We want a robotic lawn mower with a charging dock, sold under our own label through DIY stores at about 30,000 a year. The buyer has up to 900 m² of lawn, some of it on a 35% slope, and sets everything up alone. The mower stays inside a buried boundary wire of 0.5 to 1 mm². It should cut 180 mm wide, with the height set by hand anywhere from 20 to 60 mm in small steps. It runs at 20 V with 90 W of motors in all. Our mains adapter is fixed: 3 A, up to 21 V, on a 4.5 mm lead.

It has to fit a box 580 long, 420 wide and 240 high, and weigh under 8.5 kg, so that one person can carry it. The dock may cover 650 by 480 mm of ground. People will hose the mower down, so it needs IP45; the dock needs IPX4. It will be handled roughly: 225 N up on whatever you carry it by, 300 N on the stop control, 120 N at the rim or end of the height control, and 100 N sideways on any charging contact that sticks out. It must notice bumps, and the blades must stop within two seconds when someone hits stop or lifts it. IEC 60335-2-107 applies. Owners must be able to change blades and battery with hand tools and without opening the electronics.

A contract maker will build it. They mould plastics and assemble garden machines by hand. Their moulds can have straight slides, but no lifters and no unscrewing cores. Assembly is screwdriver work at a bench, so don't rely on welded or glued housing seams to keep water out.

# The design

**What the slope and the lawn ask for**

A 35% slope is 19.3°. At the 8.5 kg limit the mower needs 8.5 × 9.81 × sin 19.3° = 28 N to climb, plus about 12 N of drag if grass resists with 15% of the load. On wheels of 92 mm radius, 40 N is 3.7 N·m, or 1.8 N·m per wheel with two driven.

At 0.35 m/s and 180 mm width it sweeps 0.35 × 0.18 × 3,600 = 227 m² an hour. A pack of ten 18650 cells, 18 V nominal and 5.5 Ah, holds 99 Wh, so it runs 1.1 hours at the full 90 W. Charging at 3 A takes about 2.2 hours with the final taper. Round the clock that makes some eight mowing hours, or 1,800 m² swept: twice the lawn each day.

**Two driven wheels behind, casters in front**

Four driven wheels would grip better, but four 15 W gearmotors and a 60 W blade motor make 120 W. Two make exactly 90 W. They stand at the rear and steer by their difference in speed, and two casters carry the nose.

Each bought gearmotor, ratio 169:1, gives 2.5 N·m rated and 4.5 peak against the 1.8 needed. Half the mower's weight on one wheel, tripled for a knock, is 110 N. It acts 29 mm outside the start of the shaft's flat, and 3.2 N·m on that 12 mm shaft is under 25 MPa. The wheels carry two rows of 25 spikes, 8 mm high, for wet grass.

**Changing the cut without raising the machine**

Raising the whole body by 40 mm would take its height from 214 to 254 mm, over the limit. So only the cutting head moves.

A vertical slide is the obvious guide, but an obstacle can push up 118 mm from the head's axis. A slide 40 mm long would then jam at any friction above 40 / (2 × 118) = 0.17. Two parallel arms, 100 mm long and 30 mm apart, keep the head level and turn on plain pins.

A dial turns a face cam with nine notches, 36° apart, for 5 mm steps. A finger on the upper arm rests on the cam about 65 mm from its pivot, so the dial sets only the lowest place and the head can still ride up, except at the highest cut. The head weighs about 8 N. That presses the finger down with some 12 N, and climbing to the next notch takes about 0.2 N·m plus the O-ring's drag.

The worst shove comes when the shield meets a root. Grip limits the push to about the mower's own weight, 75 N. At the shield's foot it acts 108 mm below the upper pivots and loads the lower arm with 75 × 108 / 30 = 270 N, or 135 N per pin. A root 100 mm off the middle adds about 75 × 100 / 77 / 2 = 49 N on its side. From the cheek's grip to mid-eye is 3.1 mm, and 185 N × 3.1 mm gives a 5 mm stainless pin 47 MPa. A knock that triples it still stays under the 205 MPa at which 304 yields. The arms are glass-filled nylon.

**Three light blades on a disc**

A rigid bar passes every stone's blow to the motor. Three blades of hardened 420 steel, 35 × 18 × 0.6, swing on shoulder screws instead and fold back. Their outer corners sweep a 180 mm circle. At 2,800 rpm, 60 W is 0.2 N·m, so the disc sits straight on the motor shaft. A lost 2.5 g blade leaves 0.0025 × 0.072 × 293² = 15 N of imbalance, which the motor's two 608 bearings take.

A blade's corner can swing out to 91 mm from the axis, and the shield's wall stands over 3 mm beyond that. A comb toward the nose lets grass in, and skids lift the head over bumps.

**One dry room**

Sealing every unit in its own box would multiply glands and cables. One tub and one lid hold boards, motors and wiring, with a sponge cord in a groove between them: 6.4 mm high, squeezed to 4.2. The gearmotors seal with O-rings under their flanges.

The moving head is the hard opening. A rolling rubber boot, 0.8 mm thick, joins the motor's cup to the tub's floor. The battery lies in its own bay, open below and closed by a gasketed hatch, so changing it leaves the room shut.

**Feeling bumps, lifts and a hand**

Sensing motor current alone would notice a bump only after the mower had pushed. The shell floats 4 mm on four rubber posts instead, and a magnet in it moves over Hall sensors. When the nose is lifted, the casters drop 8 mm and carry their magnets away from sensors; a lift by the tail is left to a tilt sensor on a board, which isn't in the model yet. That one must ignore the slope's 19.3°, so the rear wheels, 267 mm behind the casters' tread, can rise 267 × sin 19.3° = 88 mm while the blades run on. Before release they need a lift sensor of their own that leaves the dry room shut. The gearmotors are screwed fast to the tub, so how a wheel can show that it hangs free has yet to be worked out.

The stop button signals by magnet through the closed lid. Two sensors watch it, and either one cuts the motors' supply. That alone leaves the disc coasting, so a stop or a sensed lift also turns on the blade motor's three lower transistors, whose gates are fed from ahead of the cut. They short the windings, and must be chosen for that surge. With all 87 g of disc and blades counted at the disc's rim, and half the motor's mass at its own, the inertia is 0.0007 kg·m². A winding of 0.05 N·m per ampere can have 0.8 Ω at most to reach full speed on 18 V. It then brings the speed down to 37% every 0.0007 × 0.8 / 0.05² = 0.22 s, which leaves about 1% after one second. The surge is at least 0.05 × 293 / 0.8 = 18 A; the model allows the blade motor's transistors 5 A peak and shows no such brake, so larger ones and their gate supply have to be drawn in. The button's spring holds it up with 8 N, and after 4 mm its rim lands on the lid.

**Parking to within a few millimetres**

Plug-like contacts would need close steering. Two sprung brass pins meet flat pads 20 mm wide, and kerbs on the dock's plate guide the wheels to within about 3 mm. A buffer stops the skirt with the pins in mid-stroke, 6 mm from either end, which is more than the shell can float. A free pin stands 34 mm out of its guide: 100 N × 34 mm on 6 mm of brass is 160 MPa, below the yield of cold-worked brass. Over the guide's 20 mm that makes 170 N at its inner end, 16 mm behind the nose's wall, and about 20 MPa in the ASA, which yields at some 45.

**Moulds and materials for 30,000 a year**

This volume pays for injection moulds on every rigid plastic part. The tub, wheels, shield and motor cup are glass-filled polypropylene. The hood, lid, dial and stop button are ASA, which stands sunlight unpainted. Cam, caster bushes and the button's guide are acetal.

Straight slides form the wheel arches, vents and gearmotor seats. Snap barbs are shaped through windows beneath them, so no lifter is needed. Threads in the plastic are heat-set inserts or formed by the screws. Pins are cold headed, and the disc's hub is turned.

**Cables, assembly and service**

The main board lies at the rear of the tub. A narrow board across the nose picks up the boundary wire and joins it by one eight-core cable. The blade motor's leads have slack for the 40 mm of travel.

Gearmotors go in from outside, then casters, contacts, boards and cutting head. The lid carries the cam, so it is set down 8 mm ahead of its place and slid back under the finger while a fixture holds the head up. Battery, disc, shell and wheels follow.

For service the shell comes off with four screws and one plug. The owner needs a screwdriver for the six hatch screws and a 3 mm hex key for the blades.

**Check against the brief**

- Size: met, 513 × 377 × 214 mm over handle, wheel covers and stop button, in 580 × 420 × 240. Dock: met, 589 × 436 mm of 650 × 480.
- Mass: met by estimate at 7.5 kg, of which motors and battery are 2.3.
- Cut of 180 mm, 20 to 60 high in 5 mm steps: met. 20 V and 90 W: met. Adapter's lead: met, by a 4.5 mm grommet. Boundary wire: not shown; its bare end enters the spring terminal's 2.6 mm holes, but the supplier must confirm that they clamp 0.5 to 1 mm².
- Slope: met for torque; grip on wet grass is to be tested.
- 900 m²: met on paper; real coverage is to be tested.
- Handle, 225 N: met. Each arm sees 225 / 2 × 44.5 mm = 5 N·m, about 12 MPa, and glass-filled polypropylene breaks at some 70.
- Height control, 120 N: met. It puts 4 N·m on the end stop, 142 N at its radius. On 3.2 × 4 mm of contact that is 11 MPa, a quarter of ASA's yield.
- Stop control, 300 N: to be tested. The rim spreads the load over about 260 mm, but the lid's deck spans some 160 mm unsupported and will bow. Its stress and sag have to be worked out first, and ribs added if they are too great.
- Charging contact, 100 N: met.
- IP45, IPX4, bump sensing and lift sensing at the nose: to be tested. Lift sensing at the tail, the two-second stop, and with them IEC 60335-2-107: not met. The model still lacks the rear wheels' lift sensor, the tilt sensor and the blade brake.
- Owner's changes of blades and battery, and the mould limits: met.
- Setting up alone: to be tested with first-time owners. Housing seams: met, none is welded or glued; only keypad film and vent are stuck over openings of the dry room. Bench assembly: the maker must be asked about pressing pins and melting in inserts.

The trade-offs are mine. Guarding the blades leaves about 98 mm uncut along a wall. The boot may carry up to a quarter of the head's weight, so a stiff one in frost could slow the head's return; its pull when cold has to be measured before release. Refitting the lid needs the fixture, which makes it a workshop job.

design.py (build123d, millimetres) builds the pieces and their assembly, and ends with product, the parts list, where each made piece names the folder of its shop programs. Its other words: bodies: what moves as one, the first standing still; joins: how the copies of a body hold; joints: a tree, each at 0 in the pose drawn; stops: copies that meet at the end of a range; loops: pins that close a linkage; followers: pushed along until they touch; springs: their two ends; cables: drawn only; order: each copy with the way it comes from, and how far; show: about six seconds of the product at work; slings: cloth or cord fast to two bodies; yearly: how many are made in a year; spec: the ratings, loads, sizes and flows of such a product; drives: what moves each axis; tools: tool points with their payload. Part 1 of 3:

FILE: design.py
"""Robotic lawn mower, 20 V, 180 mm cut, on its charging dock. x runs from the nose to the tail; the origin lies on the floor under the rear axle."""
import math
from functools import cache

from build123d import *


# ---------------------------------------------------------------- axes
GROUND = 8  # the wheels stand on the dock's plate
WHEEL_R, AXLE_Z, WHEEL_Y = 92, 100, 166
DIAL_X, DIAL_STEP, CUTS = -143, 36, range(60, 15, -5)
DIAL_TURN = DIAL_STEP * (len(CUTS) - 1)
ARM, ARM_X, ARM_ZS, LIFT = 100, -55, (122, 152), 20  # arm length, fixed pivots, half of the head's travel
ARM_TILT = math.degrees(math.asin(LIFT / ARM))
HEAD_X = ARM_X - ARM * math.cos(math.radians(ARM_TILT))
CASTER_X, CASTER_Y, CASTER_R, TRAIL, CASTER_DROP = -285, 74, 30, 18, 8
ARM_FLOAT = 0.6  # how much further the arms rise, over the lip of the cam's highest notch
STOP_TRAVEL, SHELL_FLOAT = 4, 4

# ---------------------------------------------------------------- shell
# Character lines of one side: station: (x, y, z). Stations run from the nose (0) round to the tail (21), and equal stations are joined.
STATIONS, STEPS, CREASE, FENDER_TIP = 21, 3, 2, 18
PATCHES = (0, CREASE, 6, 9, 11, 14, FENDER_TIP, STATIONS)
RIM = {0: (-361, 0, 42), 2: (-355, 76, 42), 3: (-342, 109, 42), 4: (-320, 137, 42), 6: (-269, 170, 42), 7: (-232, 179, 42), 8: (-192, 183, 42), 10: (-140, 184, 42), 12: (-100, 184, 42),
       14: (-60, 184, 42), 16: (0, 183, 80), 17.6: (67, 180, 165), 18: (85, 179, 170), 18.6: (99, 152, 172), 19: (108, 139, 147), 19.7: (119, 90, 138), 20.4: (121, 42, 159), 21: (122, 0, 163)}
LIP = {0: (-360, 0, 59), 2: (-353, 75, 59), 3: (-340, 107, 59), 4: (-319, 136, 60), 6: (-268, 169, 61), 7: (-232, 177, 63), 8: (-195, 181, 68), 9: (-164, 182, 76), 10: (-144, 182, 91),
       11: (-123, 181, 124), 12: (-101, 179, 162), 13: (-79, 178, 187), 14: (-53, 177, 204), 15: (-26, 177, 214), 16: (2, 177, 218), 17: (38, 178, 214), 18: (83, 178, 181),
       19: (103, 138, 183), 20: (115, 70, 186), 21: (118, 0, 186)}
ROOT = {0: (-357, 0, 68), 2: (-350, 73, 68), 3: (-337, 105, 69), 4: (-317, 133, 70), 6: (-269, 162, 71), 7: (-235, 168, 74), 8: (-195, 169, 78), 9: (-160, 166, 84), 10: (-138, 161, 99),
        11: (-122, 157, 130), 12: (-109, 153, 165), 13: (-94, 150, 187), 14: (-71, 145, 202), 15: (-43, 141, 211), 16: (-4, 138, 216), 17: (40, 137, 219), 18: (67, 122, 216),
        19: (84, 94, 213), 20: (96, 50, 210), 21: (99, 0, 210)}
SEAM = {0: (-352, 0, 116), 2: (-346, 70, 116), 3: (-335, 100, 118), 4: (-317, 125, 121), 5: (-293, 141, 123), 5.7: (-276, 149, 124), 6.1: (-266, 152, 121), 6.9: (-240, 157, 103),
        7.3: (-226, 158, 98), 8: (-190, 158, 98), 8.9: (-158, 156, 100), 9.4: (-147, 155, 105), 10: (-136, 152, 121), 11: (-127, 149, 147), 12: (-117, 145, 172), 13: (-103, 140, 189),
        14: (-77, 133, 201), 15: (-45, 129, 208), 16: (-7, 127, 214), 17: (32, 126, 217), 18: (54, 114, 217), 19: (69, 88, 216), 20: (81, 48, 215), 21: (84, 0, 215)}
SHOULDER = {0: (-350, 0, 131), 2: (-343, 68, 132), 3: (-332, 98, 136), 4: (-315, 124, 141), 6: (-268, 148, 144), 8: (-201, 151, 143), 9: (-170, 149, 146), 10: (-152, 145, 153), 11: (-139, 142, 166),
            12: (-125, 137, 182), 13: (-107, 130, 195), 14: (-79, 123, 204), 15: (-46, 118, 210), 16: (-8, 116, 215), 17: (27, 115, 218), 18: (46, 105, 219), 19: (61, 82, 218), 20: (71, 46, 217), 21: (74, 0, 217)}
OPENING = {0: (-281, 0, 168), 1: (-280, 42, 169), 1.7: (-277, 68, 171), 2: (-273, 78, 174), 3: (-258, 92, 184), 4: (-240, 100, 192), 6: (-204, 110, 197), 8: (-168, 114, 200), 9: (-150, 112, 202), 10: (-138, 107, 203),
           11: (-125, 100, 204), 12: (-111, 92, 206), 13: (-96, 88, 207), 15: (-45, 84, 212), 16: (-8, 81, 215), 17: (21, 79, 217), 18: (36, 72, 218), 19: (44, 57, 219), 21: (48, 0, 220)}
COCKPIT = {0: (-231, 0, 197), 1: (-230, 30, 197), 2: (-227, 52, 197), 3: (-220, 68, 198), 4: (-208, 77, 199), 6: (-190, 83, 201), 8: (-165, 87, 203), 9: (-148, 87, 204), 11: (-123, 82, 207),
           13: (-93, 74, 209), 15: (-45, 71, 213), 17: (14, 68, 219), 18: (27, 62, 220), 19: (33, 50, 220), 21: (36, 0, 220)}
COCKPIT_FOOT = {0: (-208, 0, 188), 2: (-205, 40, 188), 3: (-200, 52, 188), 4: (-191, 60, 188), 6: (-177, 64, 188), 8: (-158, 66, 189), 11: (-120, 67, 191), 15: (-45, 65, 195), 17: (11, 62, 198),
                18: (23, 57, 199), 19: (30, 46, 199), 21: (32, 0, 199)}
COCKPIT_DROP = {0: 3, 8: 3.5, 15: 8, 17: 10, 18: 4, 21: 3}
CROWN = {0: 0.1, 2: 0.09, 2.4: 0.15, 3.4: 0.21, 7: 0.18, 11: 0.22, 12: 0.2, 14: 0.09, 16: 0.04, 21: 0.03}  # twice how far the hood bulges, as a share of its span
SURROUND_LEAN = {0: 9, 2: 13, 3: 13, 4: 5, 21: 4}
SURROUND_TOP = Plane((-231, 0, 197), x_dir=(1, 0, 0), z_dir=(0, 0, 1)).rotated((0, -5, 0))
SKIRT_WALL, HOOD_WALL, SURROUND_WALL, SHELL_GAP, SURROUND_DEPTH = 3.5, 3.4, 2.4, 0.4, 19
ARCH = [(-84, 38), (-98, 90), (-89, 151), (-46, 196), (10, 208), (52, 194), (87, 167)]
VENTS = [[(-257, 127), (-221, 126), (-211, 105), (-230, 105), (-240, 111)], [(-215, 126), (-187, 128), (-184, 105), (-207, 105)], [(-182, 128), (-144, 132), (-147, 117), (-157, 107), (-179, 105)]]
PORT_W, PORT_TOP, PIN_Y, PIN_Z = 98, 139.5, 14, 119
FIELD_END, FIELD_PITCH, FIELD_RIB, FIELD_DEPTH = -194, 5, 1.2, 0.6
BADGE = [(-263, 51, 1), (-257, 54, 1), (-246, 55, 1)]
RAIN_COVER_Y = 57
RAIN_X, RAIN_Y, RAIN_Z, RAIN_SEAT = 92, 7, 210.5, 208
HOOD_SCREWS = [(-296, 119, 142), (-185, 136, 145), (-46, 118, 194), (74, 30, 201)]
HOOD_SEATS, HOOD_CUP = [(17.6, 19.4), (17.2, 18.4)], (14.6, 9, 16)  # seat and notch at the front screws, cup at the rear ones
LAP = {0: 0, 13: 0, 14.3: 1, 21: 1}  # how much wider the skirt laps under the hood toward the tail
EAR_STATIONS, EAR_OUT = (1, 7, 14, 19), 6.5  # the surround's screws
POSTS, POST_D, POST_H = [(-228, 120), (48, 134)], 15, 25
BUMP_X, BUMP_Z, BUMP_SPREAD = -304, 139, 8  # the collision magnet, and how far off its axis the four sensors lie

# ---------------------------------------------------------------- chassis
WALL = 3.4
TUB = [(-322, 68, 20), (-280, 99, 40), (-40, 118, 100), (92, 118, 30)]
TUB_Y, NOSE_X = TUB[-1][1], TUB[0][0]
SUMP_X, SUMP_Z, FLOOR_Z, CHANNEL_Z, RIM_Z, TUB_DRAFT = -36, 50, 93, 124, 131, 1.5
FLANGE, GROOVE, GROOVE_Z, SEAL_W, SEAL_H = 7, (-0.5, 4.5), 126.8, 3.3, 6.4
LUGS = [(-332.5, 32, 180), (-262, 111, 95), (-160, 119, 95), (-52, 127.5, 94), (68, 128, 80), (102.5, 78, 0)]  # x, y, the way that they point
HANDLE_X, HANDLE_Y, HANDLE_Z, HANDLE_BAR = 152, 62, 113, 17  # the hand hole is 36 x 90, and the skirt's tail stays 30 from the bar
BAY, BAY_TOP, HATCH, HATCH_SCREWS, GASKET, GASKET_SET = (26.6, 71.4, 49.4), 126, (12.5, 85.5, 64), [(17.5, 28), (49, 59), (80.5, 28)], 2, 1.3
GASKET_W = 5  # a plain frame inside the hatch's screws, which stand all round it
HATCH_COLLAR = 7  # takes the screw's pull, and sets the gasket's squeeze
BATTERY, BATTERY_PAD, PACK_PLUG, PACK_PLUG_X, PACK_SOCKET_Y, PACK_SOCKET_Z = (42, 96, 70), (32, 84, 4), (6, 14, 9), 65, 13, 137.4
GEARBOX_D, GEARBOX_L, GEARBOX_SEAT, GEARBOX_FLANGE, GEARBOX_BOLTS = 36, 96, 124, (56, 46, 4), [(x, z) for x in (-21, 21) for z in (-16, 16)]
SHAFT_D, SHAFT_FLAT, SHAFT_END = 12, 4.5, 160
SHAFT_ROOT, SHAFT_TIP = 11, SHAFT_END - GEARBOX_SEAT
BOOT_HOLE, BOOT_SCREW_R, BOOT_SCREW_Z, BOOT_NECK, BOOT_T = 57.5, 66.5, FLOOR_Z - 2.6, 11, 0.8
RIBS, RIB_T, RIB_H, RIB_REACH = 12, 2.2, 6, 101
BRACKET_Z, BRACKET_SCREWS = 106, [(-64, 25), (-52, 25)]
BUSH_D, BUSH_L, BUSH_FLANGE, BUSH_Z, BUSH_TOP, BUSH_BOSS, STEM_D = 12, 12.3, 2, 79, 104, 17.5, 8
CONTACT_X, CONTACT_Z, CONTACT_T, CONTACT_W, CONTACT_REACH = NOSE_X - 0.9, 102, 0.8, 20, 6.9
CONTACT_BEND, CONTACT_R, CONTACT_FOOT, CONTACT_PAD = 60, 1, (6, 5.5), 14.5
SPACER_D, SPACER_L, LUG_T, LUG_END = 5, 5, 0.8, (13, 0, 1.9)  # contact, spacer, ring lug and nut are clamped metal to metal
BOARD_T = 1.6
MAIN_BOARD, MAIN_Z, MAIN_HOLES = [(-31, 66, 3), (60, 66, 3)], 140, [(-26, -58), (-26, 0), (-26, 58), (54, -44), (54, 44)]
FRONT_BOARD, FRONT_Z, FRONT_HOLES = [(-315, 62, 2), (-300, 76, 2), (-293, 76, 2), (-293, 34, 2), (-277, 34, 2)], 115, [(-304, -52), (-304, 52), (-304, 26)]
KEY_BOARD, KEY_Z, KEY_HOLES = [(-88, 43, 3), (-38, 43, 3), (-38, 10, 2), (8, 10, 3)], 173.2, [(x, y) for x in (-80, -45) for y in (-38, 38)]

# ---------------------------------------------------------------- console
DOME, CONSOLE_Z = [(-222, 82, 45), (86, 92, 25)], 182
POD, POD_Z, FILM, FILM_T = [(-97, 52, 8), (-36, 52, 8)], 188, [(-93, 47, 6), (-42, 47, 6)], 0.2
PLATEAU, PLATEAU_H, FILM_RIM, CONSOLE_SLOTS = [(-204, 48, 12), (-125, 62, 40), (-36, 62, 10)], 0.8, 0.6, [(-62, 72), (4, 72)]
KEYS_X, KEYS_Y, KEY_WINDOW, LAMPS_X, LAMPS_Y = -57, (-27, -9, 9, 27), 14, -78, (-14, 0, 14)
SCALE_R, SCALE_Z, COLLAR_Z, COLLAR_TOP, SPINDLE_D, SPINDLE_TOP = 44, 183.5, 176, 188, 14, 195
DIAL_R, DIAL_Z, DIAL_TOP, DIAL_RIBS, DIAL_CAP_R, DIAL_KEY = 33, 184.5, 205, 44, 26, (10.5, 3.8)
STOP_LEVELS = {186: [(-28.5, 24, 4), (-24, 44, 3), (24, 37, 3), (27, 21, 4)], 195: [(-28, 24, 4), (-23.5, 43, 3), (23.5, 36, 3), (26.5, 21, 4)],
               215: [(-23.5, 19, 4), (-20.5, 28, 3), (22.5, 31, 3), (25.5, 19, 4)], 222: [(-19.5, 17, 4), (-18, 24, 3), (20, 27, 3), (23.5, 17, 4)]}
STOP_Z, STOP_TOP, STOP_WALL, STOP_SLOTS, STOP_PITCH = min(STOP_LEVELS), max(STOP_LEVELS), 2.4, 13, 6.4
STOP_CEILING = STOP_TOP - 3
STOP_SPRING = {"wire": 1.2, "outer": 20, "active_coils": 6, "free_length": 55, "fitted_length": STOP_CEILING - CONSOLE_Z, "ends": "closed"}
STOP_MAGNET_Z = 183.9  # south pole down: 14 mT at two linear Hall sensors at rest and 48 when pressed; the motors run only between 6 and 27
STOP_STEM, GUIDE_D, GUIDE_TOP = 8.9, 12.9, 214.5  # the stem runs 30 deep in acetal, so it slides when pressed up to 75 off its axis
DIAL_LUG, BEZEL_SCREW_Y, RAIN_SOCKET, VENT_AT = 12, 54, (55, -102), (46, -56)
BEZEL_DRAIN, BEZEL_DRAIN_Y = (76, 8, 3), 11  # the cuts, fore and aft through the bezel's foot, that drain the room under the stop button
LID_SLIDE, LID_RISE = 8, 1.4  # the lid carries the cam: it is set down so far ahead and above its place, and slid back under the arm's finger

# ---------------------------------------------------------------- cutting head, at its highest
CHEEK_Y, ARM_Y, ARM_W, EYE_R, PIVOT_D, FINGER, FINGER_DROP = (31.8, 36), 36.3, 4, 6, 5, 71, 3
ARM_EYES, BRACKET_EYES, CUP_EYES = [(0, 0), (-ARM, 0)], [(ARM_X, z) for z in ARM_ZS], [(0, z + LIFT) for z in ARM_ZS]
ARM_PIN = (PIVOT_D, 8.9, 8, 4)  # shank, grip, head, groove
EYE_D, CHEEK_D = PIVOT_D + 0.15, PIVOT_D - 0.16  # each pin is pressed into its cheek and turns in the arm's eye, so the head nods 0.6 degrees at most
CAM_R, CAM_Z, CAM_NOTCH = (21, 24.5), 130.5, [(-3, 0), (3, 0), (8, 0.5)]  # a notch's floor and lip: angle, rise
MOTOR_D, MOTOR_L, MOTOR_Z, MOTOR_BOLT_R, MOTOR_SHAFT = 57, 40, 87.5, 24, 8
MOTOR_STEP = (54, 2.8)  # the end cap, round which the O-ring 54 x 2 lies shut in between stator, floor and bore
CUP_R, CUP_Z, CUP_RIM, CUP_FLANGE_R = 32, 84.5, 111, 38
BOOT_FOLD = [(CUP_R + 1.9, CUP_RIM - BOOT_T / 2), (39, CUP_RIM - BOOT_T / 2, 2), (41, 116, 3), (47, 116, 3), (52.5, FLOOR_Z - BOOT_T / 2, 3), (55.3, FLOOR_Z - BOOT_T / 2)]
SHIELD_R, SHIELD_Z, SHIELD_FOOT, COMB, COMB_PITCH, COMB_GAP = 98, 82, 64, 11, 12, 12
SKIDS = {6: 20, 18: 6, 42: 7, 54: 20, 66: 20}  # a tooth's angle from the nose: how far its skid reaches out, clear of the swinging casters
HUB_Z, HUB_FLANGE, HUB_TOP, HUB_DS, HUB_BOLT_R = 71.5, (74, 80), 84, (16, 34, 18), 12
KEY_W, KEY_TO = 2, 5  # parallel key DIN 6885, 2 x 2
DISC_R, DISC_Z, BLADE_R, BLADES = 76, 69, 63.5, 3
BLADE, BLADE_HOLE, BLADE_PITCH, BLADE_BEVEL, BLADE_LAND, BLADE_PLAY = (35, 18, 0.6), 5.8, 17, 20, 0.1, 1.4
BLADE_RELIEF, BLADE_SOCKET = 1.2, (3, 2)  # the shoulder screw's undercut, and its socket's flats and depth
BLADE_SCREW = [(0, -6), (1.6, -6), (2, -5.6), (2, -BLADE_RELIEF), (1.5, -BLADE_RELIEF), (1.5, 0), (2.75, 0), (2.75, BLADE_PLAY), (4.25, BLADE_PLAY), (4.25, BLADE_PLAY + 1.6),
               (3.4, BLADE_PLAY + 2.6), (0, BLADE_PLAY + 2.6)]

# ---------------------------------------------------------------- wheels
TREAD, TYRE_R, SPIKES, SPOKES, WHEEL_PHASE = 18, 84, 25, 5, 69
DISH_R, DISH_Z, DISH_T, HOOK_R, COVER_R, COVER_PIN_R = 80.8, 10.5, 2, 54, 77.2, 40
SECTOR = [(20, -6, 2), (59.5, -37, 1.5), (79.5, 0, 55), (59.5, 37, 1.5), (20, 6, 2)]
PETAL = [(62, -25), (62, -17), (38, 11), (28, 3), (28, -11)]  # radius and angle of each corner of a window
HUB_FLOOR, CATCH_Z = SHAFT_END - WHEEL_Y, DISH_Z + DISH_T + 0.1
CASTER_Z, FORK_Y, FORK_TOP, STEM_Z, AXLE_D = GROUND + CASTER_R, (15.8, 20.2), 75.5, 68.5, 6
AXLE_PIN, STEM_PIN = (AXLE_D, 2 * FORK_Y[1] - 0.4, 9, 5), (STEM_D, BUSH_TOP + CASTER_DROP - STEM_Z, 11.5, 7, 0.95)

# ---------------------------------------------------------------- dock
PLATE = [(-462, 218, 18), (127, 218, 18)]
PLATE_TOP = [(-470, GROUND), (-260, GROUND), (-70, 6.5), (88, 6.5), (130, 2.5)]
PLATE_WALL, PEGS, PEG_POCKET, DRAINS = 2.8, [(-438, 193), (-191, 193), (56, 193)], 38, [(-229, 155), (-103, 158)]
PLATE_SPRUE, WIRE_SLOT = (-190, 11), (2.7, 3.2)  # a boss on the middle rib, and the notches that grip the guide wire under the middle of the plate
KERBS, KERB_T = [({-295: 93, -255: 93, -175: 119}, 16), ({-20: 143.4, 30: 143.4, 95: 121}, 19)], 3.2  # x: y, and top; they bring casters and wheels within 3 of their tracks
PLINTH_SLOT = (98.5, 128.5)
STUD_ROWS, STUD_PITCH, STUD_Y = (-51, -38, -25, -12, 1, 14, 27, 64, 79, 99, 111), 12.5, (134, 210)
PLINTH, PLINTH_Z, TOWER_Z = [(-459.5, 171, 36), (-305, 171, 30), (-305, 120, 16), (-342, 120, 8)], 35, 32
TOWER_SIDE = [(-453.5, 20), (-437.5, 176, 52), (-349, 207, 13), (-340, 184, 12), (-374, 163, 22), (-374, 20)]
TOWER_FRONT = [(158.6, 20), (153, 138), (64, 138, 16), (64, 230)]
TOWER_NOSE = [(-480, 200, 0), (-372, 200, 0), (-372, 70, 0), (-340, 62, 21)]
TOWER_WALL, TOWER_BEVEL, TOWER_CORNERS, TOWER_FACE_X, SHOULDER_Z = 2.8, 7, (30, 11), TOWER_SIDE[-1][0], TOWER_FRONT[1][1]
TOWER_SEAM = [(-386, 10), (-386, 165), (-356.5, 190), (-356.5, 240)]  # the hollow tower is moulded in two halves
TOWER_LAP, TOWER_SKIN, TOWER_SCREWS = 2.5, 1.55, [(-424, 85, 60), (-405, 40, 172)]  # the back's skin laps over a tongue on the front
DRIP_ROOF, DRIP_X = [(-48, 140), (0, 144), (48, 140)], -398  # over the board
RECESS_X, TERMINAL_Z, LEAD_Y, LEAD_Z, LATCH_X, LATCH_Z = -431, 63, 52, 43, -398, 43
LEAD_ARCH, FOOT_RIB_Y = (6.4, 52), 136.5
TERMINAL_SCREWS, TERMINAL_X = [(-17, TERMINAL_Z), (17, TERMINAL_Z)], RECESS_X + 10
LABEL = Plane((-365.5, 0, 198.7), x_dir=(1, 0, 0), z_dir=(0, 0, 1)).rotated((0, -16, 0))  # floor of the rating label's recess
PIN_BLOCK, PIN_X, PIN_WALL = (52, 24), -358, 4  # the hollow nose that carries the pins
BUFFER, BUFFER_X = (60, 40, 57), RIM[0][0] - 0.05  # width, foot and top of the stop for the mower's skirt
PIN_D, PIN_GUIDE, PIN_STROKE, PIN_HEAD = 6, 20, 6, 3  # the docked mower holds each sprung pin in the middle of its stroke, 6 from either end
PIN_L = CONTACT_X - CONTACT_REACH - PIN_X
PIN_TAIL = -PIN_GUIDE - PIN_STROKE
CHARGE_PIN = [(0, PIN_TAIL - 8), (1.6, PIN_TAIL - 8), (2, PIN_TAIL - 7.6), (2, PIN_TAIL), (PIN_D / 2, PIN_TAIL), (PIN_D / 2, PIN_STROKE), (3.75, PIN_STROKE), (3.75, PIN_L - PIN_HEAD),
              (5.25, PIN_L - PIN_HEAD), (5.25, PIN_L - 1.2), (3.5, PIN_L), (0, PIN_L)]
PIN_SPRING = {"wire": 0.7, "outer": 9.8, "active_coils": 9, "free_length": 36, "fitted_length": round(PIN_L - PIN_HEAD, 1), "ends": "closed"}  # 3.3 N when docked
SUPPLY_LEAD = [(-642, -146, 2.3), (-617, -133, 2.3), (-592, -64, 2.3), (-576, -10, 2.3), (-559, 38, 2.3), (-533, 65, 6), (-501, 58, 33), (-470, LEAD_Y, LEAD_Z)]
FOOT_X, FOOT_Y = -367, 153
CAP_X, CAP_Y, CAP_R, CAP_H, CAP_RIBS = -405, 121, 25, 20, 36
POST_TOP, STUD_BODY, STUD_L = SHOULDER_Z - TOWER_WALL - 0.2, (8, 10), 14
DOCK_BOARD, DOCK_X, DOCK_Z, DOCK_HOLES = (84, 46), -421, 113, [(y, z) for y in (-36, 36) for z in (-15, 15)]

# Keyed plugs on the boards: board, JST family, poles, x, y, turn
SOCKETS = {"battery": ("main", "VH", 3, 53, 0, 90), "charge": ("main", "VH", 2, 53, 24, 90), "rain": ("main", "PH", 2, 54, -22, 90), "left motor": ("main", "XH", 5, -24, -40, 90),
           "right motor": ("main", "XH", 5, -24, 42, 90), "blade motor": ("main", "VH", 3, -24, -16, 90), "blade hall": ("main", "PH", 5, -24, 20, 90), "front": ("main", "PH", 8, -12, 61, 0),
           "keys": ("main", "PH", 7, 49, 35, 0), "front board": ("front", "PH side", 8, -285, -22, 90), "key board": ("key", "PH", 7, -44, 0, 90),
           "supply": ("dock", "VH", 2, 36, 0, 90), "pins": ("dock", "VH", 2, 0, 16, 180), "loop": ("dock", "XH", 2, 0, -18, 0)}
PLUGS = {"VH": (3.96, 8.5, 16.5), "XH": (2.5, 5.75, 9.8), "PH": (2, 4.5, 8), "PH side": (2, 9.6, 4.8)}  # pitch, depth, mated height

# Thread-forming screws: pilot, boss, clearance.
LONG, SHORT = (2.7, 7.6, 3.9), (2.3, 6.4, 3.3)
SHUT_OFF = 3  # draft where one half of a mould shuts on the other

# ---------------------------------------------------------------- helpers
UP = Vector(0, 0, 1)


def slope(degrees):
    return math.tan(math.radians(degrees))


def polar(r, degrees):
    return r * math.cos(math.radians(degrees)), r * math.sin(math.radians(degrees))


def ring_of(r, count, start=0):
    return [polar(r, start + 360 * k / count) for k in range(count)]


def both(places):
    """Each place, and its mirror image on the other side."""
    return [(p[0], side * p[1], *p[2:]) for p in places for side in (-1, 1)]


def whole(half):
    """The corners of a symmetric outline, anticlockwise, from those of one side, nose first."""
    return [(x, -y, r) for x, y, r in half] + half[::-1]


def box(x0, x1, y0, y1, r=0):
    return [(x0, y0, r), (x1, y0, r), (x1, y1, r), (x0, y1, r)]


def outline(corners, z=0, grow=0):
    """A level wire through corners (x, y, radius), moved outward by grow."""
    spots = [Vector(c[0], c[1], z) for c in corners]
    hand = math.copysign(1, sum(a.cross(b).Z for a, b in zip(spots, spots[1:] + spots[:1])))
    bends = []
    for k, spot in enumerate(spots):
        come, go = (spot - spots[k - 1]).normalized(), (spots[(k + 1) % len(spots)] - spot).normalized()
        spot += (come + go).cross(UP) * (hand * grow / (1 + come.dot(go)))
        if len(corners[k]) < 3 or not corners[k][2]:
            bends.append([spot])
            continue
        r, half = max(corners[k][2] + grow * hand * math.copysign(1, come.cross(go).Z), 0.3), math.acos(come.dot(go)) / 2
        bends.append([spot - come * r * math.tan(half), spot + (go - come).normalized() * (r / math.cos(half) - r), spot + go * r * math.tan(half)])
    edges = []
    for bend, after in zip(bends, bends[1:] + bends[:1]):
        if len(bend) == 3:
            edges.append(Edge.make_three_point_arc(*bend))
        edges.append(Edge.make_line(bend[-1], after[0]))
    return Wire(edges)


def beside(line, by):
    """The corners of an open line, moved to its left."""
    spots, moved = [Vector(c[0], c[1]) for c in line], []
    ways = [(b - a).normalized() for a, b in zip(spots, spots[1:])]
    for corner, spot, come, go in zip(line, spots, ways[:1] + ways, ways + ways[-1:]):
        spot += UP.cross(come + go) * (by / (1 + come.dot(go)))
        moved.append((spot.X, spot.Y, *(r - by * math.copysign(1, come.cross(go).Z) for r in corner[2:])))
    return moved


def band(line, width):
    """The corners of a strip along an open line."""
    return beside(line, -width / 2) + beside(line, width / 2)[::-1]


def stack(corners, *levels, on=Plane.XY):
    """The outline lofted through levels (height, grow)."""
    return Solid.make_loft([on * outline(corners, z, grow) for z, grow in levels], ruled=True)


def drafted(corners, z0, z1, draft=1.0, grow=0, on=Plane.XY):
    """The outline drawn from z0 to z1, narrowing by the draft."""
    return stack(corners, (z0, grow), (z1, grow - abs(z1 - z0) * slope(draft)), on=on)


def peg(at, d, z0, z1, draft=0.6, on=Plane.XY):
    """A round boss or core pin, d across at z0, narrowing toward z1."""
    seat = Plane(on.from_local_coords((at[0], at[1], z0)), x_dir=on.x_dir, z_dir=on.z_dir * (z1 - z0))
    return Solid.make_cone(d / 2, d / 2 - abs(z1 - z0) * slope(draft), abs(z1 - z0), seat) if draft else Solid.make_cylinder(d / 2, abs(z1 - z0), seat)


def turned(profile, at=(0, 0), arc=360, start=0):
    """The corners (r, z, radius) revolved about an upright axis."""
    return Pos(*at) * Rot(0, 0, start) * Solid.revolve(Face(Plane.XZ * outline(profile)), arc, Axis.Z)


def side_plane(side):
    """Sketches in x and z; heights are y on that side."""
    return Plane.XZ if side < 0 else Plane((0, 0, 0), x_dir=(1, 0, 0), z_dir=(0, 1, 0))


def across(corners, side, *levels):
    """Corners (x, z, radius) lofted along y through levels (distance from the middle, grow), on one side."""
    return stack([(x, -side * z, *rest) for x, z, *rest in corners], *levels, on=side_plane(side))


def cross_pin(at, d, side, y0, y1, draft=0):
    return peg((at[0], -side * at[1]), d, y0, y1, draft, on=side_plane(side))


def tab(x, y, angle, reach, width):
    """The corners of a round-ended tab about x, y, which points along angle and reaches back so far."""
    half, turn = width / 2, Pos(x, y) * Rot(0, 0, angle)
    return [(*tuple((turn * Pos(u, v)).position)[:2], r) for u, v, r in ((-reach, -half, 0), (half, -half, half - 0.5), (half, half, half - 0.5), (-reach, half, 0))]


def ridged(corners, height, draft=1.0):
    """The outline drawn both ways from z = 0, narrowing to each end."""
    return stack(corners, (-height, -height * slope(draft)), (0, 0), (height, -height * slope(draft)))


def flatted(d, flat, z0, z1, draft=0):
    """A round with one flat, which faces +x."""
    return peg((0, 0), d, z0, z1, draft) - drafted(box(flat, d, -d, d), z0, z1, -draft)


def waisted(d, z0, z1):
    """A bore that a pin from each half of the mould forms, d across where they meet."""
    return [peg((0, 0), d, (z0 + z1) / 2, z, -0.55) for z in (z0, z1)]


def spun(solid, count, start=0):
    return [Rot(0, 0, start + 360 * k / count) * solid for k in range(count)]


def seat(at, way=(0, 0, 1)):
    """The place of a part whose axis points that way."""
    return Plane(at, z_dir=way).location


def between(table, station):
    """The table's value at a station, on straight lines between its rows."""
    keys = sorted(table)
    a, b = next((a, b) for a, b in zip(keys, keys[1:]) if station <= b)
    return table[a] + (table[b] - table[a]) * (station - a) / (b - a)


MARKS = [k / STEPS for k in range(STATIONS * STEPS + 1)]


def trace(table, corner=None):
    """Points along a character line, at every mark; it is smooth except at the corner station."""
    row = []
    for first, last in ((0, corner), (corner, STATIONS)) if corner else ((0, STATIONS),):
        keys = [k for k in table if first <= k <= last]
        points, run = [Vector(table[k]) for k in keys], [0.0]
        for a, b in zip(points, points[1:]):
            run.append(run[-1] + (b - a).length)
        ways = [Vector(0, 1, 0) if first == 0 else (points[1] - points[0]).normalized(), Vector(0, -1, 0) if last == STATIONS else (points[-1] - points[-2]).normalized()]
        curve = Edge.make_spline(points, ways, parameters=run, scale=False).geom_adaptor()
        row += [Vector(curve.Value(between(dict(zip(keys, run)), m))) for m in MARKS[len(row):] if m <= last]
    return row


def mirrored(point):
    return Vector(point.X, -point.Y, point.Z)


def along(row, k):
    """The ways from the point before and to the point after, across the middle at the ends."""
    before, after = row[k - 1] if k else mirrored(row[1]), row[k + 1] if k + 1 < len(row) else mirrored(row[-2])
    return (row[k] - before).normalized(), (after - row[k]).normalized()


def outward(row):
    return [UP.cross(sum(along(row, k), Vector())).normalized() for k in range(len(row))]


def sunk(rows, depth):
    """The rows moved into the shell by depth, mitred at creases."""
    moved = []
    for j, row in enumerate(rows):
        moved.append([])
        for k, point in enumerate(row):
            climbs = [rows[i + 1][k] - rows[i][k] for i in (j - 1, j) if 0 <= i < len(rows) - 1]
            normals = [climb.cross(way).normalized() for climb in climbs for way in along(row, k)]
            mean = sum(normals, Vector()) / len(normals)
            moved[-1].append(point - mean * (depth / mean.dot(mean)))
    return moved


def blend(a, b, share):
    return [p + (q - p) * share for p, q in zip(a, b)]


def bow(a, pull, b, share):
    return blend(blend(a, pull, share), blend(pull, b, share), share)


def piece_of(row, first, last):
    """The spline through a row between two stations."""
    def way(station, sense):
        k, line = station * STEPS + 1, [mirrored(row[1]), *row, mirrored(row[-2])]
        return (line[k + sense] * 4 - line[k] * 3 - line[k + 2 * sense]) * (sense / 2) if station in (CREASE, FENDER_TIP) else (line[k + 1] - line[k - 1]) / 2

    points = row[first * STEPS:last * STEPS + 1]
    return Edge.make_spline(points, [way(first, 1), way(last, -1)], parameters=list(range(len(points))), scale=False)


def skinned(rows, creases):
    """The solid whose section is the closed chain of rows, all round the mower. Faces are smooth between the rows listed as creases."""
    wires = [Wire([piece_of(row, a, b) for a, b in zip(PATCHES, PATCHES[1:])]) for row in rows + rows[:1]]
    faces = [face for a, b in zip(creases, creases[1:] + [len(rows)]) for face in Shell.make_loft(wires[a:b + 1], ruled=b == a + 1).faces()]
    return Solid(Shell(faces + [face.mirror(Plane.XZ) for face in faces]))


def hanger(wall, at, d, z, bore):
    """A boss that hangs from a shell down to z, and its core."""
    point, normal = max(wall.find_intersection_points(Axis((at[0], at[1], 0), UP)), key=lambda hit: hit[0].Z)
    boss = peg(at, d, z, point.Z + d, -0.6).split(Plane(point - normal * 1.5, z_dir=normal), Keep.BOTTOM)
    return boss, peg(at, bore, z, point.Z - (2.6 + bore / 2 * math.hypot(normal.X, normal.Y)) / normal.Z, 0.55)


# ---------------------------------------------------------------- shell
@cache
def hood_rows():
    """From the seam up: flank, rounded shoulder, crown, opening."""
    seam, shoulder, opening = trace(SEAM), trace(SHOULDER), trace(OPENING)
    spans = [b - a for a, b in zip(shoulder, opening)]
    pull = [a + s / 2 + s.cross(UP).cross(s).normalized() * (s.length * between(CROWN, m)) for a, s, m in zip(shoulder, spans, MARKS)]
    crown = [bow(shoulder, pull, opening, share) for share in (0.1, 0.325, 0.55, 0.775, 1)]
    flank = [a + (b - a).normalized() * (c - a).length for a, b, c in zip(shoulder, seam, crown[0])]
    return [seam, flank, bow(flank, shoulder, crown[0], 0.5), *crown]


@cache
def surround_side(height, inset=0):
    """The surround's outer wall at a height over the hood's opening; None gives its top edge."""
    opening, row = hood_rows()[-1], []
    for point, out, mark in zip(opening, outward(opening), MARKS):
        foot, rise = point - out * inset, UP - out * slope(between(SURROUND_LEAN, mark))
        row.append(foot + rise * (height if height is not None else (SURROUND_TOP.origin - foot).dot(SURROUND_TOP.z_dir) / rise.dot(SURROUND_TOP.z_dir)))
    return row


@cache
def hood_wall():
    outer = hood_rows()
    inner = sunk(outer, HOOD_WALL)[:-1] + [surround_side(-HOOD_WALL * 1.1)]
    return skinned(outer + inner[::-1], [0, 1, 3, 7, 8, 12, 14, 15])


@cache
def skirt_wall():
    """Bumper band, fenders and flank; behind the seam it steps in and runs on under the hood."""
    hood = hood_rows()
    ways = [sum(along(hood[0], k), Vector()) for k in range(len(MARKS))]
    away = [(q - p).cross(way).cross(way).normalized() for p, q, way in zip(hood[0], hood[1], ways)]
    off = lambda row, gap: [p + a * gap for p, a in zip(row, away)]
    lining, behind = sunk(hood, HOOD_WALL + SHELL_GAP), sunk(hood, HOOD_WALL + SHELL_GAP + SKIRT_WALL)
    face = [trace(RIM, FENDER_TIP), trace(LIP, FENDER_TIP), trace(ROOT), off(hood[0], SHELL_GAP)]
    back = sunk(face, SKIRT_WALL)
    wider = lambda a, b: [p + (q - p) * between(LAP, mark) for p, q, mark in zip(a, b, MARKS)]
    lap = lambda rows, end: [rows[1], wider(rows[2], rows[3]), wider(blend(rows[2], rows[3], end), blend(rows[3], rows[4], end))]
    outer = face + [off(lining[0], SHELL_GAP), *lap(lining, 0.85)]
    inner = back[:3] + [off(back[3], SKIRT_WALL), off(behind[0], SKIRT_WALL), *lap(behind, 1)]
    return skinned(outer + inner[::-1], [0, 1, 2, 3, 4, 5, 7, 8, 10, 11, 12, 13, 14, 15])


@cache
def surround_ears():
    """x, y, top and heading of each ear of the surround, on one side."""
    foot = surround_side(-SURROUND_DEPTH, SHELL_GAP)
    spots = [(foot[s * STEPS], outward(foot)[s * STEPS]) for s in EAR_STATIONS]
    return [(round(p.X + out.X * EAR_OUT, 1), round(p.Y + out.Y * EAR_OUT, 1), round(p.Z) + 2, math.degrees(math.atan2(out.Y, out.X))) for p, out in spots]


def insert_hole(at, z):
    """For an M4 heat-set insert that goes in from below."""
    return peg(at, 5, z, z + 9, 0)


@cache
def hood_body():
    wall, post_z = hood_wall(), RIM_Z + POST_H
    hangers = [hanger(wall, p, LONG[1], p[2], LONG[0]) for p in both(HOOD_SCREWS)] + [hanger(wall, p, SHORT[1], p[2], SHORT[0]) for p in both(surround_ears())]
    hangers += [hanger(wall, p, 10.4, post_z, 4.4) for p in both(POSTS[:1])] + [hanger(wall, (BUMP_X, 0), 13.4, BUMP_Z, 8.4)]
    with BuildPart() as hood:
        add(wall)
        add([boss for boss, core in hangers])
        add([core for boss, core in hangers], mode=Mode.SUBTRACT)
        add([insert_hole(p, post_z) for p in both(POSTS[:1])] + [peg((BUMP_X, 0), 10.1, BUMP_Z, BUMP_Z + 5, 0)], mode=Mode.SUBTRACT)
        port = [(-PORT_W / 2 - 7, 100), (PORT_W / 2 + 7, 100), (PORT_W / 2 - 7, PORT_TOP, 8), (7 - PORT_W / 2, PORT_TOP, 8)]
        add(drafted(port, -370, -320, 3, 1, Plane.YZ), mode=Mode.SUBTRACT)
    return hood.part


def hood_vents(side):
    """Three bevelled windows."""
    return [across([(x, z, 1.5) for x, z in vent], side, (141, -3), (160, 1.2), (260, 2.2)) for vent in VENTS]


def make_hood():
    with BuildPart() as hood:
        add(hood_body())
        add(hood_vents(-1) + hood_vents(1), mode=Mode.SUBTRACT)
    return hood.part


def rain_slot(width, z0, z1, draft):
    """Round both rain pins, so wide at z0."""
    half = width / 2
    return drafted(box(RAIN_X - half, RAIN_X + half, -RAIN_Y - half, RAIN_Y + half, half - 0.3), z0, z1, draft)


def rain_boss(width, foot, top, draft):
    """It hangs from the sloping tail, and ends inside that wall."""
    return rain_slot(width, foot, top + width, draft).split(Plane((RAIN_X, 0, top), z_dir=(1, 0, 3)), Keep.BOTTOM)


@cache
def skirt_body():
    wall, rows, post_z, rain = skirt_wall(), hood_rows(), RIM_Z + POST_H, both([(RAIN_X, RAIN_Y)])
    roof = skinned(sunk(rows, -1) + sunk(rows, HOOD_WALL + 1.6)[::-1], [0, 1, 3, 7, 8, 12, 14, 15])
    (d, bore, rise), rear = HOOD_CUP, HOOD_SCREWS[len(HOOD_SEATS):]
    cups = [peg(p, d, p[2] - SKIRT_WALL, p[2] + rise, -1.5).cut(roof).solids().sort_by(Axis.Z)[0] for p in rear]
    ridge = ROOT[17][2] - SKIRT_WALL + 0.2  # the rear posts' bosses end in the fender's ridge
    hangers = [(peg(p, 10.4, post_z, ridge, -0.6), peg(p, 4.6, post_z, ridge - 1.5, 0.55)) for p in both(POSTS[1:])]
    with BuildPart() as skirt:
        add(wall)
        add(cups + [cup.mirror(Plane.XZ) for cup in cups] + [boss for boss, core in hangers] + [rain_boss(11.5, RAIN_SEAT - 3, RAIN_Z + 0.4, -0.6)])
        add([peg(p, bore, p[2], p[2] + 30, -1.5) for p in both(rear)] + [core for boss, core in hangers], mode=Mode.SUBTRACT)
        add([peg(p, LONG[2], p[2] - 4, p[2] + 1, 0) for p in both(rear)] + [insert_hole(p, post_z) for p in both(POSTS[1:])], mode=Mode.SUBTRACT)
        add([rain_slot(8.4, RAIN_SEAT, RAIN_SEAT + 10, -2)] + [peg(p, 3.4, RAIN_SEAT - 4, RAIN_SEAT, 0) for p in rain], mode=Mode.SUBTRACT)
        add(drafted(box(LUGS[0][0] - 5 - SHELL_FLOAT, NOSE_X, -LUGS[0][1] - 10, LUGS[0][1] + 10, 3), PIN_Z, PORT_TOP), mode=Mode.SUBTRACT)  # room to float past the tub's front lugs
    return skirt.part


def seat_places():
    return [(p, d, notch) for at, (d, notch) in zip(HOOD_SCREWS, HOOD_SEATS) for p in both([at])]


def hood_seats():
    return [peg(p, d, p[2] - SKIRT_WALL, p[2], -1.5) - peg(p, LONG[2], p[2] - 4, p[2] + 1, 0) for p, d, notch in seat_places()]


def seat_notches():
    """The hood's front bosses come down through these onto their seats."""
    return [peg(p, notch, p[2], p[2] + 30, -SHUT_OFF) for p, d, notch in seat_places()]


def wheel_arch(side):
    arch = [Vector(x, side * 171, z) for x, z in ARCH]
    edge = Wire([Edge.make_spline(arch), *Wire.make_polygon([arch[-1], Vector(arch[-1].X + 2, side * 171, arch[0].Z), arch[0]], close=False).edges()])
    return Solid.extrude(Face(edge), (0, side * 100, 0))


def charging_port():
    return drafted(box(-PIN_Y - 14, PIN_Y + 14, PIN_Z - 11, PIN_Z + 7, 4), -335, -440, -1, on=Plane.YZ)


def make_skirt():
    with BuildPart() as skirt:
        add(skirt_body())
        add(hood_seats())
        add(seat_notches() + [wheel_arch(-1), wheel_arch(1), charging_port()], mode=Mode.SUBTRACT)
    return skirt.part


@cache
def surround_body():
    top = SURROUND_TOP
    foot, brow, lip = surround_side(-SURROUND_DEPTH, SHELL_GAP), surround_side(None, SHELL_GAP), trace(COCKPIT_FOOT)
    edge = [p + UP * ((top.origin - p).dot(top.z_dir) / top.z_dir.Z) for p in trace(COCKPIT)]
    hem = [p - (UP + out * slope(14)) * between(COCKPIT_DROP, mark) for p, out, mark in zip(lip, outward(lip), MARKS)]
    toward = lambda a, b, by: [p + (q - p).normalized() * by for p, q in zip(a, b)]
    rows = [foot, toward(brow, foot, 1.2), toward(brow, edge, 1.2), toward(edge, brow, 1.2), toward(edge, lip, 1.2), lip, hem, *sunk([foot, brow, edge, lip, hem], SURROUND_WALL)[::-1]]

    def border(share):
        half = [top.to_local_coords(p) for p in blend(brow, edge, share)[::2] if p.X < FIELD_END]
        return [(p.X, -p.Y) for p in half[:0:-1]] + [(p.X, p.Y) for p in half]

    badge = whole([(x - top.origin.X, y, r) for x, y, r in BADGE])
    with BuildPart() as surround:
        add(skinned(rows, list(range(len(rows)))))
        with BuildSketch(top) as field:
            with BuildLine():
                outer, inner = Spline(border(0.17)), Spline(border(0.86))
                Line(outer @ 0, inner @ 0)
                Line(outer @ 1, inner @ 1)
            make_face()
            with Locations(Rot(0, 0, -45)):
                with GridLocations(FIELD_PITCH, 1, 45, 1):
                    Rectangle(FIELD_RIB, 300, mode=Mode.SUBTRACT)
            add(Face(outline(badge, grow=1.5)), mode=Mode.SUBTRACT)
        extrude([f for f in field.sketch.faces() if f.area > 8], amount=FIELD_DEPTH, dir=UP, both=True, mode=Mode.SUBTRACT)
        add(drafted(badge, -0.5, 1, 10, on=top))
    return surround.part


def ear_outlines():
    return [(tab(x, side * y, side * heading, EAR_OUT + 1.2, 10), (x, side * y), z) for x, y, z, heading in surround_ears() for side in (-1, 1)]


def ears():
    return [drafted(corners, z - 3, z, 2) - peg(at, SHORT[2], z - 4, z + 1, 0) for corners, at, z in ear_outlines()]


def make_surround():
    with BuildPart() as surround:
        add(surround_body())
        add(ears())
    return surround.part


def strip(rows):
    """A bar across the middle of the mower, whose section has one corner on each row."""
    cuts = []
    for cut in zip(*rows):
        normal = (cut[1] - cut[0]).cross(cut[-1] - cut[0]).normalized()
        cuts.append([p - normal * (p - cut[0]).dot(normal) for p in cut])
    return Solid.make_loft([Wire.make_polygon(cut) for cut in [[mirrored(p) for p in cut] for cut in cuts[:0:-1]] + cuts])


def make_lens():
    reach = CREASE * STEPS + 1
    sill, brow = surround_side(0, SHELL_GAP), surround_side(None, SHELL_GAP)
    back = sunk([blend(sill, brow, 0.12), blend(sill, brow, 0.74)], -0.05)
    front = sunk([blend(sill, brow, 0.13), blend(sill, brow, 0.7)], -1.8)
    with BuildPart() as lens:
        add(strip([row[:reach] for row in back + front[::-1]]))
    return lens.part


def make_rain_cover():
    hood, root, pins = hood_rows(), trace(ROOT), both([(RAIN_X, RAIN_Y)])
    rows = [blend(root, trace(LIP, FENDER_TIP), 0.3), root, hood[0], hood[1]]
    with BuildPart() as cover:
        add(skinned(sunk(rows, -2.3) + sunk(rows, -0.1)[::-1], list(range(2 * len(rows)))))
        add(drafted(box(60, 120, -RAIN_COVER_Y, RAIN_COVER_Y), 190, 225, 0.7), mode=Mode.INTERSECT)
        add(rain_boss(8.2, RAIN_SEAT, RAIN_Z + 3, -2))
        add([rain_slot(5.9, RAIN_Z, RAIN_Z + 8, -2)] + [peg(p, 3.4, RAIN_SEAT, RAIN_Z, 0) for p in pins], mode=Mode.SUBTRACT)  # one trough, in which rain joins both pins
    return cover.part


# ---------------------------------------------------------------- chassis
def lugs():
    return [(x, side * y, side * heading) for x, y, heading in LUGS for side in (-1, 1)]


def loop_of(corners, inner, outer, z0, z1, draft=1.0):
    """A rib that follows the outline between two offsets, narrowing from z0 to z1."""
    return drafted(corners, z0, z1, draft, outer) - drafted(corners, z0, z1, -draft, inner)


def pack_plug():
    """The outline of the battery's plug. It stands off the middle, so the pack goes in only one way round."""
    return box(PACK_PLUG_X - PACK_PLUG[0] / 2, PACK_PLUG_X + PACK_PLUG[0] / 2, -PACK_PLUG[1] / 2, PACK_PLUG[1] / 2, 1)

@cache
def tub_body():
    plan, lean = whole(TUB), lambda z: (z - CHANNEL_Z) * slope(TUB_DRAFT)
    floor, sump, bay = FLOOR_Z + WALL, SUMP_Z + WALL, box(BAY[0], BAY[1], -BAY[2], BAY[2], 3)
    step = lambda by: across([(-400, 0), (SUMP_X + 2 + by, 0), (SUMP_X + by, FLOOR_Z + by, 5 + by), (-400, FLOOR_Z + by)], -1, (-200, 0), (200, 0))
    hand, grip, root = HANDLE_X - HANDLE_BAR, HANDLE_Y - HANDLE_BAR, TUB[-1][0] + FLANGE + 10
    bar, arm, core = hand + HANDLE_BAR / 2, grip + HANDLE_BAR / 2, HANDLE_BAR / 2 - WALL
    casters, boot, posts = both([(CASTER_X, CASTER_Y)]), [(HEAD_X + x, y) for x, y in ring_of(BOOT_SCREW_R, 6)], MAIN_HOLES[:3]
    socket = both([(PACK_PLUG_X, PACK_SOCKET_Y)])
    with BuildPart() as tub:
        # carrying handle: a drained channel, closed and bevelled under the fingers; only its roots are cored from below
        add(stack(whole([(85, HANDLE_Y, 0), (HANDLE_X, HANDLE_Y, 8)]), (RIM_Z, 0), (HANDLE_Z + 2.5, -0.4), (HANDLE_Z, -2.5)))
        add(stack(box(75, hand, -grip, grip, 6), (RIM_Z, 0), (HANDLE_Z + 2.5, 0.4), (HANDLE_Z, 2.5)), mode=Mode.SUBTRACT)
        add([drafted(box(80, root - WALL, y - core, y + core, 2), RIM_Z - WALL, HANDLE_Z, -TUB_DRAFT, -0.4) for y in (-arm, arm)], mode=Mode.SUBTRACT)
        add(drafted(whole([(bar - core, arm - core, 9), (root, arm - core, 2), (root, arm + core, 2), (bar + core, arm + core, 5)]), RIM_Z, HANDLE_Z + WALL, TUB_DRAFT), mode=Mode.SUBTRACT)
        add([peg((bar, y), 4, HANDLE_Z, HANDLE_Z + WALL, 0) for y in (-grip, grip)], mode=Mode.SUBTRACT)
        # hull, flange and lugs
        add(stack(plan, (SUMP_Z, lean(SUMP_Z) - 6), (SUMP_Z + 6, lean(SUMP_Z + 6)), (CHANNEL_Z, 0)) - step(0))
        add(drafted(plan, RIM_Z, CHANNEL_Z, TUB_DRAFT, FLANGE))
        add([drafted(tab(x, y, heading, 5, 9), RIM_Z, RIM_Z - 13) for x, y, heading in lugs()])
        add([drafted(tab(x, y, math.copysign(90, y), 11, 17), RIM_Z, RIM_Z - 4) for x, y in both(POSTS)])
        # seats of the gearmotors and of the charging contacts
        add(drafted(box(-32, 32, -GEARBOX_SEAT - 0.7, GEARBOX_SEAT + 0.7), CHANNEL_Z, 73, 0.6))
        add(drafted(box(CONTACT_X - 1.6, NOSE_X + 5, -PIN_Y - CONTACT_W / 2 - 3, PIN_Y + CONTACT_W / 2 + 3), CHANNEL_Z, FLOOR_Z + 2))
        room = stack(plan, (sump, lean(sump) - WALL - 4.3), (sump + 4.3, lean(sump + 4.3) - WALL), (RIM_Z, lean(RIM_Z) - WALL)) - step(WALL)
        room = room.cut(*(drafted(tab(x, y, 0, 20, 11), floor, sump, -1.3) for x, y in posts))  # tunnels that carry the main board's posts
        add([room, loop_of(plan, *GROOVE, RIM_Z, GROOVE_Z)], mode=Mode.SUBTRACT)
        # battery bay, open below
        add(drafted(bay, sump, BAY_TOP + WALL, 0.7, WALL))
        add([peg(p, LONG[1] + 0.6, sump, SUMP_Z + 13) for p in both(HATCH_SCREWS)] + [peg(p, SHORT[1], PACK_SOCKET_Z, BAY_TOP + WALL, -0.6) for p in socket])
        add([drafted(bay, SUMP_Z, BAY_TOP, 0.7), drafted(pack_plug(), BAY_TOP, BAY_TOP + WALL, 5, 0.8)], mode=Mode.SUBTRACT)
        # bosses
        add([peg(p, BUSH_BOSS, FLOOR_Z, BUSH_Z + BUSH_FLANGE) for p in casters] + [peg(p, BUSH_BOSS, floor, BUSH_TOP - BUSH_FLANGE) for p in casters])
        add([peg(p, LONG[1], floor, BOOT_SCREW_Z + 16) for p in boot] + [peg(p, LONG[1], BRACKET_Z, floor, -0.6) for p in both(BRACKET_SCREWS)])
        add([peg(p, SHORT[1], FRONT_Z, floor, -0.6) for p in FRONT_HOLES] + [peg(p, SHORT[1], MAIN_Z, BAY_TOP + WALL, -0.6) for p in MAIN_HOLES[3:]])
        add([peg(p, 8, MAIN_Z, floor, -1.3) for p in posts])
        # ribs round the cutter's opening
        add(peg((HEAD_X, 0), 2 * BOOT_SCREW_R + RIB_T, floor, floor + RIB_H, 1) - peg((HEAD_X, 0), 2 * BOOT_SCREW_R - RIB_T, floor, floor + RIB_H, -1))
        add([Pos(HEAD_X, 0) * rib for rib in spun(drafted(box(BOOT_SCREW_R, RIB_REACH, -RIB_T / 2, RIB_T / 2), floor, floor + RIB_H), RIBS)])
        add([drafted(tab(x, y, 0, 18, 7.8), SUMP_Z, FLOOR_Z, 1.3) for x, y in posts] + [peg(p, 5.2, FLOOR_Z, MAIN_Z - 11, 1.3) for p in posts], mode=Mode.SUBTRACT)
        holes = [peg((HEAD_X, 0), 2 * BOOT_HOLE, FLOOR_Z, floor, -2)] + [Pos(p) * half for p in casters for half in waisted(BUSH_D, BUSH_Z, BUSH_TOP)]
        holes += [peg(p, SHORT[0], PACK_SOCKET_Z, PACK_SOCKET_Z - 8.5, 0) for p in socket]
        holes += [peg(p, LONG[0], RIM_Z, RIM_Z - 11, 0) for p in lugs()] + [peg(p, 4.5, RIM_Z, RIM_Z - 5, 0) for p in both(POSTS)]
        holes += [peg(p, LONG[0], SUMP_Z, SUMP_Z + 10.5, 0) for p in both(HATCH_SCREWS)] + [peg(p, LONG[0], FLOOR_Z, BOOT_SCREW_Z + 14, 0) for p in boot]
        holes += [peg(p, LONG[0], BRACKET_Z, BRACKET_Z - 10.8, 0) for p in both(BRACKET_SCREWS)]
        holes += [peg(p, SHORT[0], FRONT_Z, floor + 1, 0) for p in FRONT_HOLES] + [peg(p, SHORT[0], MAIN_Z, MAIN_Z - 9, 0) for p in MAIN_HOLES]
        add(holes, mode=Mode.SUBTRACT)
    return tub.part


def gearmotor_seat(side):
    """Leaves a ring for the flange's O-ring standing on the wall, and four bosses with blind holes for inserts."""
    wall, bolts = TUB_Y + 0.2, [(x, AXLE_Z + z) for x, z in GEARBOX_BOLTS]
    bosses = [across(tab(x, z, math.degrees(math.atan2(z - AXLE_Z, x)), 7, 10), side, (GEARBOX_SEAT, 0), (wall, 0.1)) for x, z in bolts]
    face = across(box(-35, 35, 70, CHANNEL_Z), side, (wall, 0), (220, 0)).cut(cross_pin((0, AXLE_Z), 45, side, GEARBOX_SEAT, wall, -1), *bosses)
    return face.fuse(cross_pin((0, AXLE_Z), GEARBOX_D + 0.2, side, 110, GEARBOX_SEAT + 2, -1), *(cross_pin(p, 5, side, GEARBOX_SEAT - 7, GEARBOX_SEAT + 2) for p in bolts))


def contact_seat():
    """A flat between two ribs that keep the contacts from turning; for each the hole for its spacer, and round that a recess for an O-ring 5 x 1.5."""
    pin, edge, top = lambda y, d, x: peg((y, CONTACT_Z), d, x, CONTACT_X - 1, 0, Plane.YZ), PIN_Y + CONTACT_W / 2 + 0.15, CONTACT_Z + CONTACT_FOOT[1] + 1
    flat, *steps = [drafted(box(-y, y, z, CHANNEL_Z), x, -420, 0, on=Plane.YZ) for x, y, z in ((CONTACT_X, edge, FLOOR_Z), (NOSE_X - 0.05, edge + 3.2, top))]
    return flat.fuse(*steps, *(core for y in (-PIN_Y, PIN_Y) for core in (pin(y, SPACER_D + 0.2, NOSE_X + 6), pin(y, 8.9, CONTACT_X + 1.15))))


def make_tub():
    with BuildPart() as tub:
        add(tub_body())
        add([gearmotor_seat(-1), gearmotor_seat(1), contact_seat()], mode=Mode.SUBTRACT)
    return tub.part


def make_seal():
    middle = sum(GROOVE) / 2
    with BuildPart() as seal:
        add(loop_of(whole(TUB), middle - SEAL_W / 2, middle + SEAL_W / 2, 0, SEAL_H))
    return seal.part


def make_lid():
    plan, dome, pod, deck, under, dial = whole(TUB), whole(DOME), whole(POD), RIM_Z + WALL, CONSOLE_Z - WALL, (DIAL_X, 0)
    bezel, well, key = both([(0, BEZEL_SCREW_Y)]), STOP_MAGNET_Z - STOP_TRAVEL - 0.4, KEY_WINDOW / 2
    pilot = whole([(x + LID_SLIDE, y, r) for x, y, r in TUB[:-1]] + TUB[-1:])
    with BuildPart() as lid:
        add([drafted(plan, RIM_Z, deck, 2, FLANGE), stack(dome, (deck, 0), (CONSOLE_Z - 5, -3), (CONSOLE_Z, -8))])
        add([drafted(tab(x, y, heading, 5, 9), RIM_Z, deck, 2) for x, y, heading in lugs()])
        add([drafted(whole(PLATEAU), CONSOLE_Z, CONSOLE_Z + PLATEAU_H, 45), drafted(pod, CONSOLE_Z, POD_Z + FILM_RIM, 15), peg(dial, 2 * SCALE_R + 2, CONSOLE_Z, SCALE_Z, 30)])
        add([drafted(whole(FILM), POD_Z, POD_Z + FILM_RIM, -15, 0.4)] + [drafted(box(x - 7, x + 7, y - 2, y + 2, 1), CONSOLE_Z, CONSOLE_Z - 1, 5) for x, y in both(CONSOLE_SLOTS)], mode=Mode.SUBTRACT)
        add(stack(dome, (RIM_Z, 0.2 - WALL), (under - 3.3, -3 - WALL), (under, -6.3 - WALL)), mode=Mode.SUBTRACT)
        add([drafted(pod, under, POD_Z - WALL, 15, -2.3), peg(dial, 2 * SCALE_R - 4, under, SCALE_Z - WALL, 30)], mode=Mode.SUBTRACT)
        add(loop_of(pilot, -2.6 - WALL, -0.3 - WALL, RIM_Z, RIM_Z - 3, 3))  # pilot inside the tub's rim; it stops against the tail
        # the dial's bearing, its end stop and its scale
        add([peg(dial, 22.5, SCALE_Z, COLLAR_TOP), peg(dial, 20, SCALE_Z - WALL, COLLAR_Z)])
        add(turned([(26.3, SCALE_Z), (29.5, SCALE_Z), (29.4, SCALE_Z + 5), (26.4, SCALE_Z + 5)], dial, 360 - DIAL_TURN - 2 * DIAL_LUG - 0.2, DIAL_LUG + 0.1))
        add(peg(dial, SPINDLE_D + 0.46, COLLAR_Z, COLLAR_TOP, 0.55), mode=Mode.SUBTRACT)
        add([peg(dial, SPINDLE_D + 3.3, COLLAR_TOP, COLLAR_TOP - 2.6, 0), peg(dial, SPINDLE_D + 1.4, COLLAR_Z, COLLAR_Z + 1, 45)], mode=Mode.SUBTRACT)
        with BuildSketch(Plane((DIAL_X, 0, SCALE_Z))):
            with PolarLocations(SCALE_R - 5, len(CUTS), 180, -DIAL_STEP * len(CUTS)):
                Rectangle(6, 1.4)
        extrude(amount=-0.5, mode=Mode.SUBTRACT)
        # the socket of the stop button's guide over a closed well, and the bosses of its bezel and of the key board
        add([peg((0, 0), 17, CONSOLE_Z, GUIDE_TOP - 1), peg((0, 0), 13.6, under, well - 2.3)])
        add([peg((0, 0), STOP_STEM + 0.8, well, CONSOLE_Z, -0.55), peg((0, 0), GUIDE_D, CONSOLE_Z, GUIDE_TOP - 1, -0.55)], mode=Mode.SUBTRACT)
        add([peg(p, SHORT[1], under, CONSOLE_Z - 10) for p in bezel] + [peg(p, SHORT[1], KEY_Z + BOARD_T, POD_Z - WALL, -0.6) for p in KEY_HOLES])
        holes = [peg(p, SHORT[0], CONSOLE_Z, CONSOLE_Z - 8, 0) for p in bezel] + [peg(p, SHORT[0], KEY_Z + BOARD_T, POD_Z - WALL, 0) for p in KEY_HOLES]
        holes += [drafted(box(KEYS_X - key, KEYS_X + key, y - key, y + key, 2), POD_Z, POD_Z - WALL, 2) for y in KEYS_Y] + [peg((LAMPS_X, y), 4, POD_Z, POD_Z - WALL, 2) for y in LAMPS_Y]
        add(holes + [peg(p, LONG[2], RIM_Z, deck, 0) for p in lugs()] + [peg(VENT_AT, 7, under, CONSOLE_Z, 0), peg(RAIN_SOCKET, 8.2, RIM_Z, deck, 0)], mode=Mode.SUBTRACT)
    return lid.part


def hatch_outline():
    return box(HATCH[0], HATCH[1], -HATCH[2], HATCH[2], 6)


def gasket_edge(out):
    return box(BAY[0] - out, BAY[1] + out, -BAY[2] - out, BAY[2] + out, 4 + out)


def make_hatch():
    top, plug = SUMP_Z - GASKET_SET, box(BAY[0], BAY[1], -BAY[2], BAY[2], 4)
    with BuildPart() as hatch:
        add([drafted(hatch_outline(), top, top - WALL, 3), drafted(plug, top, SUMP_Z + WALL, 4, -0.3)] + [peg(p, HATCH_COLLAR, top, SUMP_Z) for p in both(HATCH_SCREWS)])
        add([drafted(plug, top - WALL, SUMP_Z, 4, -0.1 - WALL)] + [peg(p, LONG[2], SUMP_Z, top - WALL, -0.6) for p in both(HATCH_SCREWS)], mode=Mode.SUBTRACT)
    return hatch.part


def make_hatch_gasket():
    with BuildPart() as gasket:
        with BuildSketch():
            add(Face(outline(gasket_edge(GASKET_W))))
            add(Face(outline(gasket_edge(0))), mode=Mode.SUBTRACT)
        extrude(amount=GASKET)
    return gasket.part


def make_battery_pad():
    with BuildPart() as pad:
        with BuildSketch():
            RectangleRounded(*BATTERY_PAD[:2], 4)
        extrude(amount=BATTERY_PAD[2])
    return pad.part
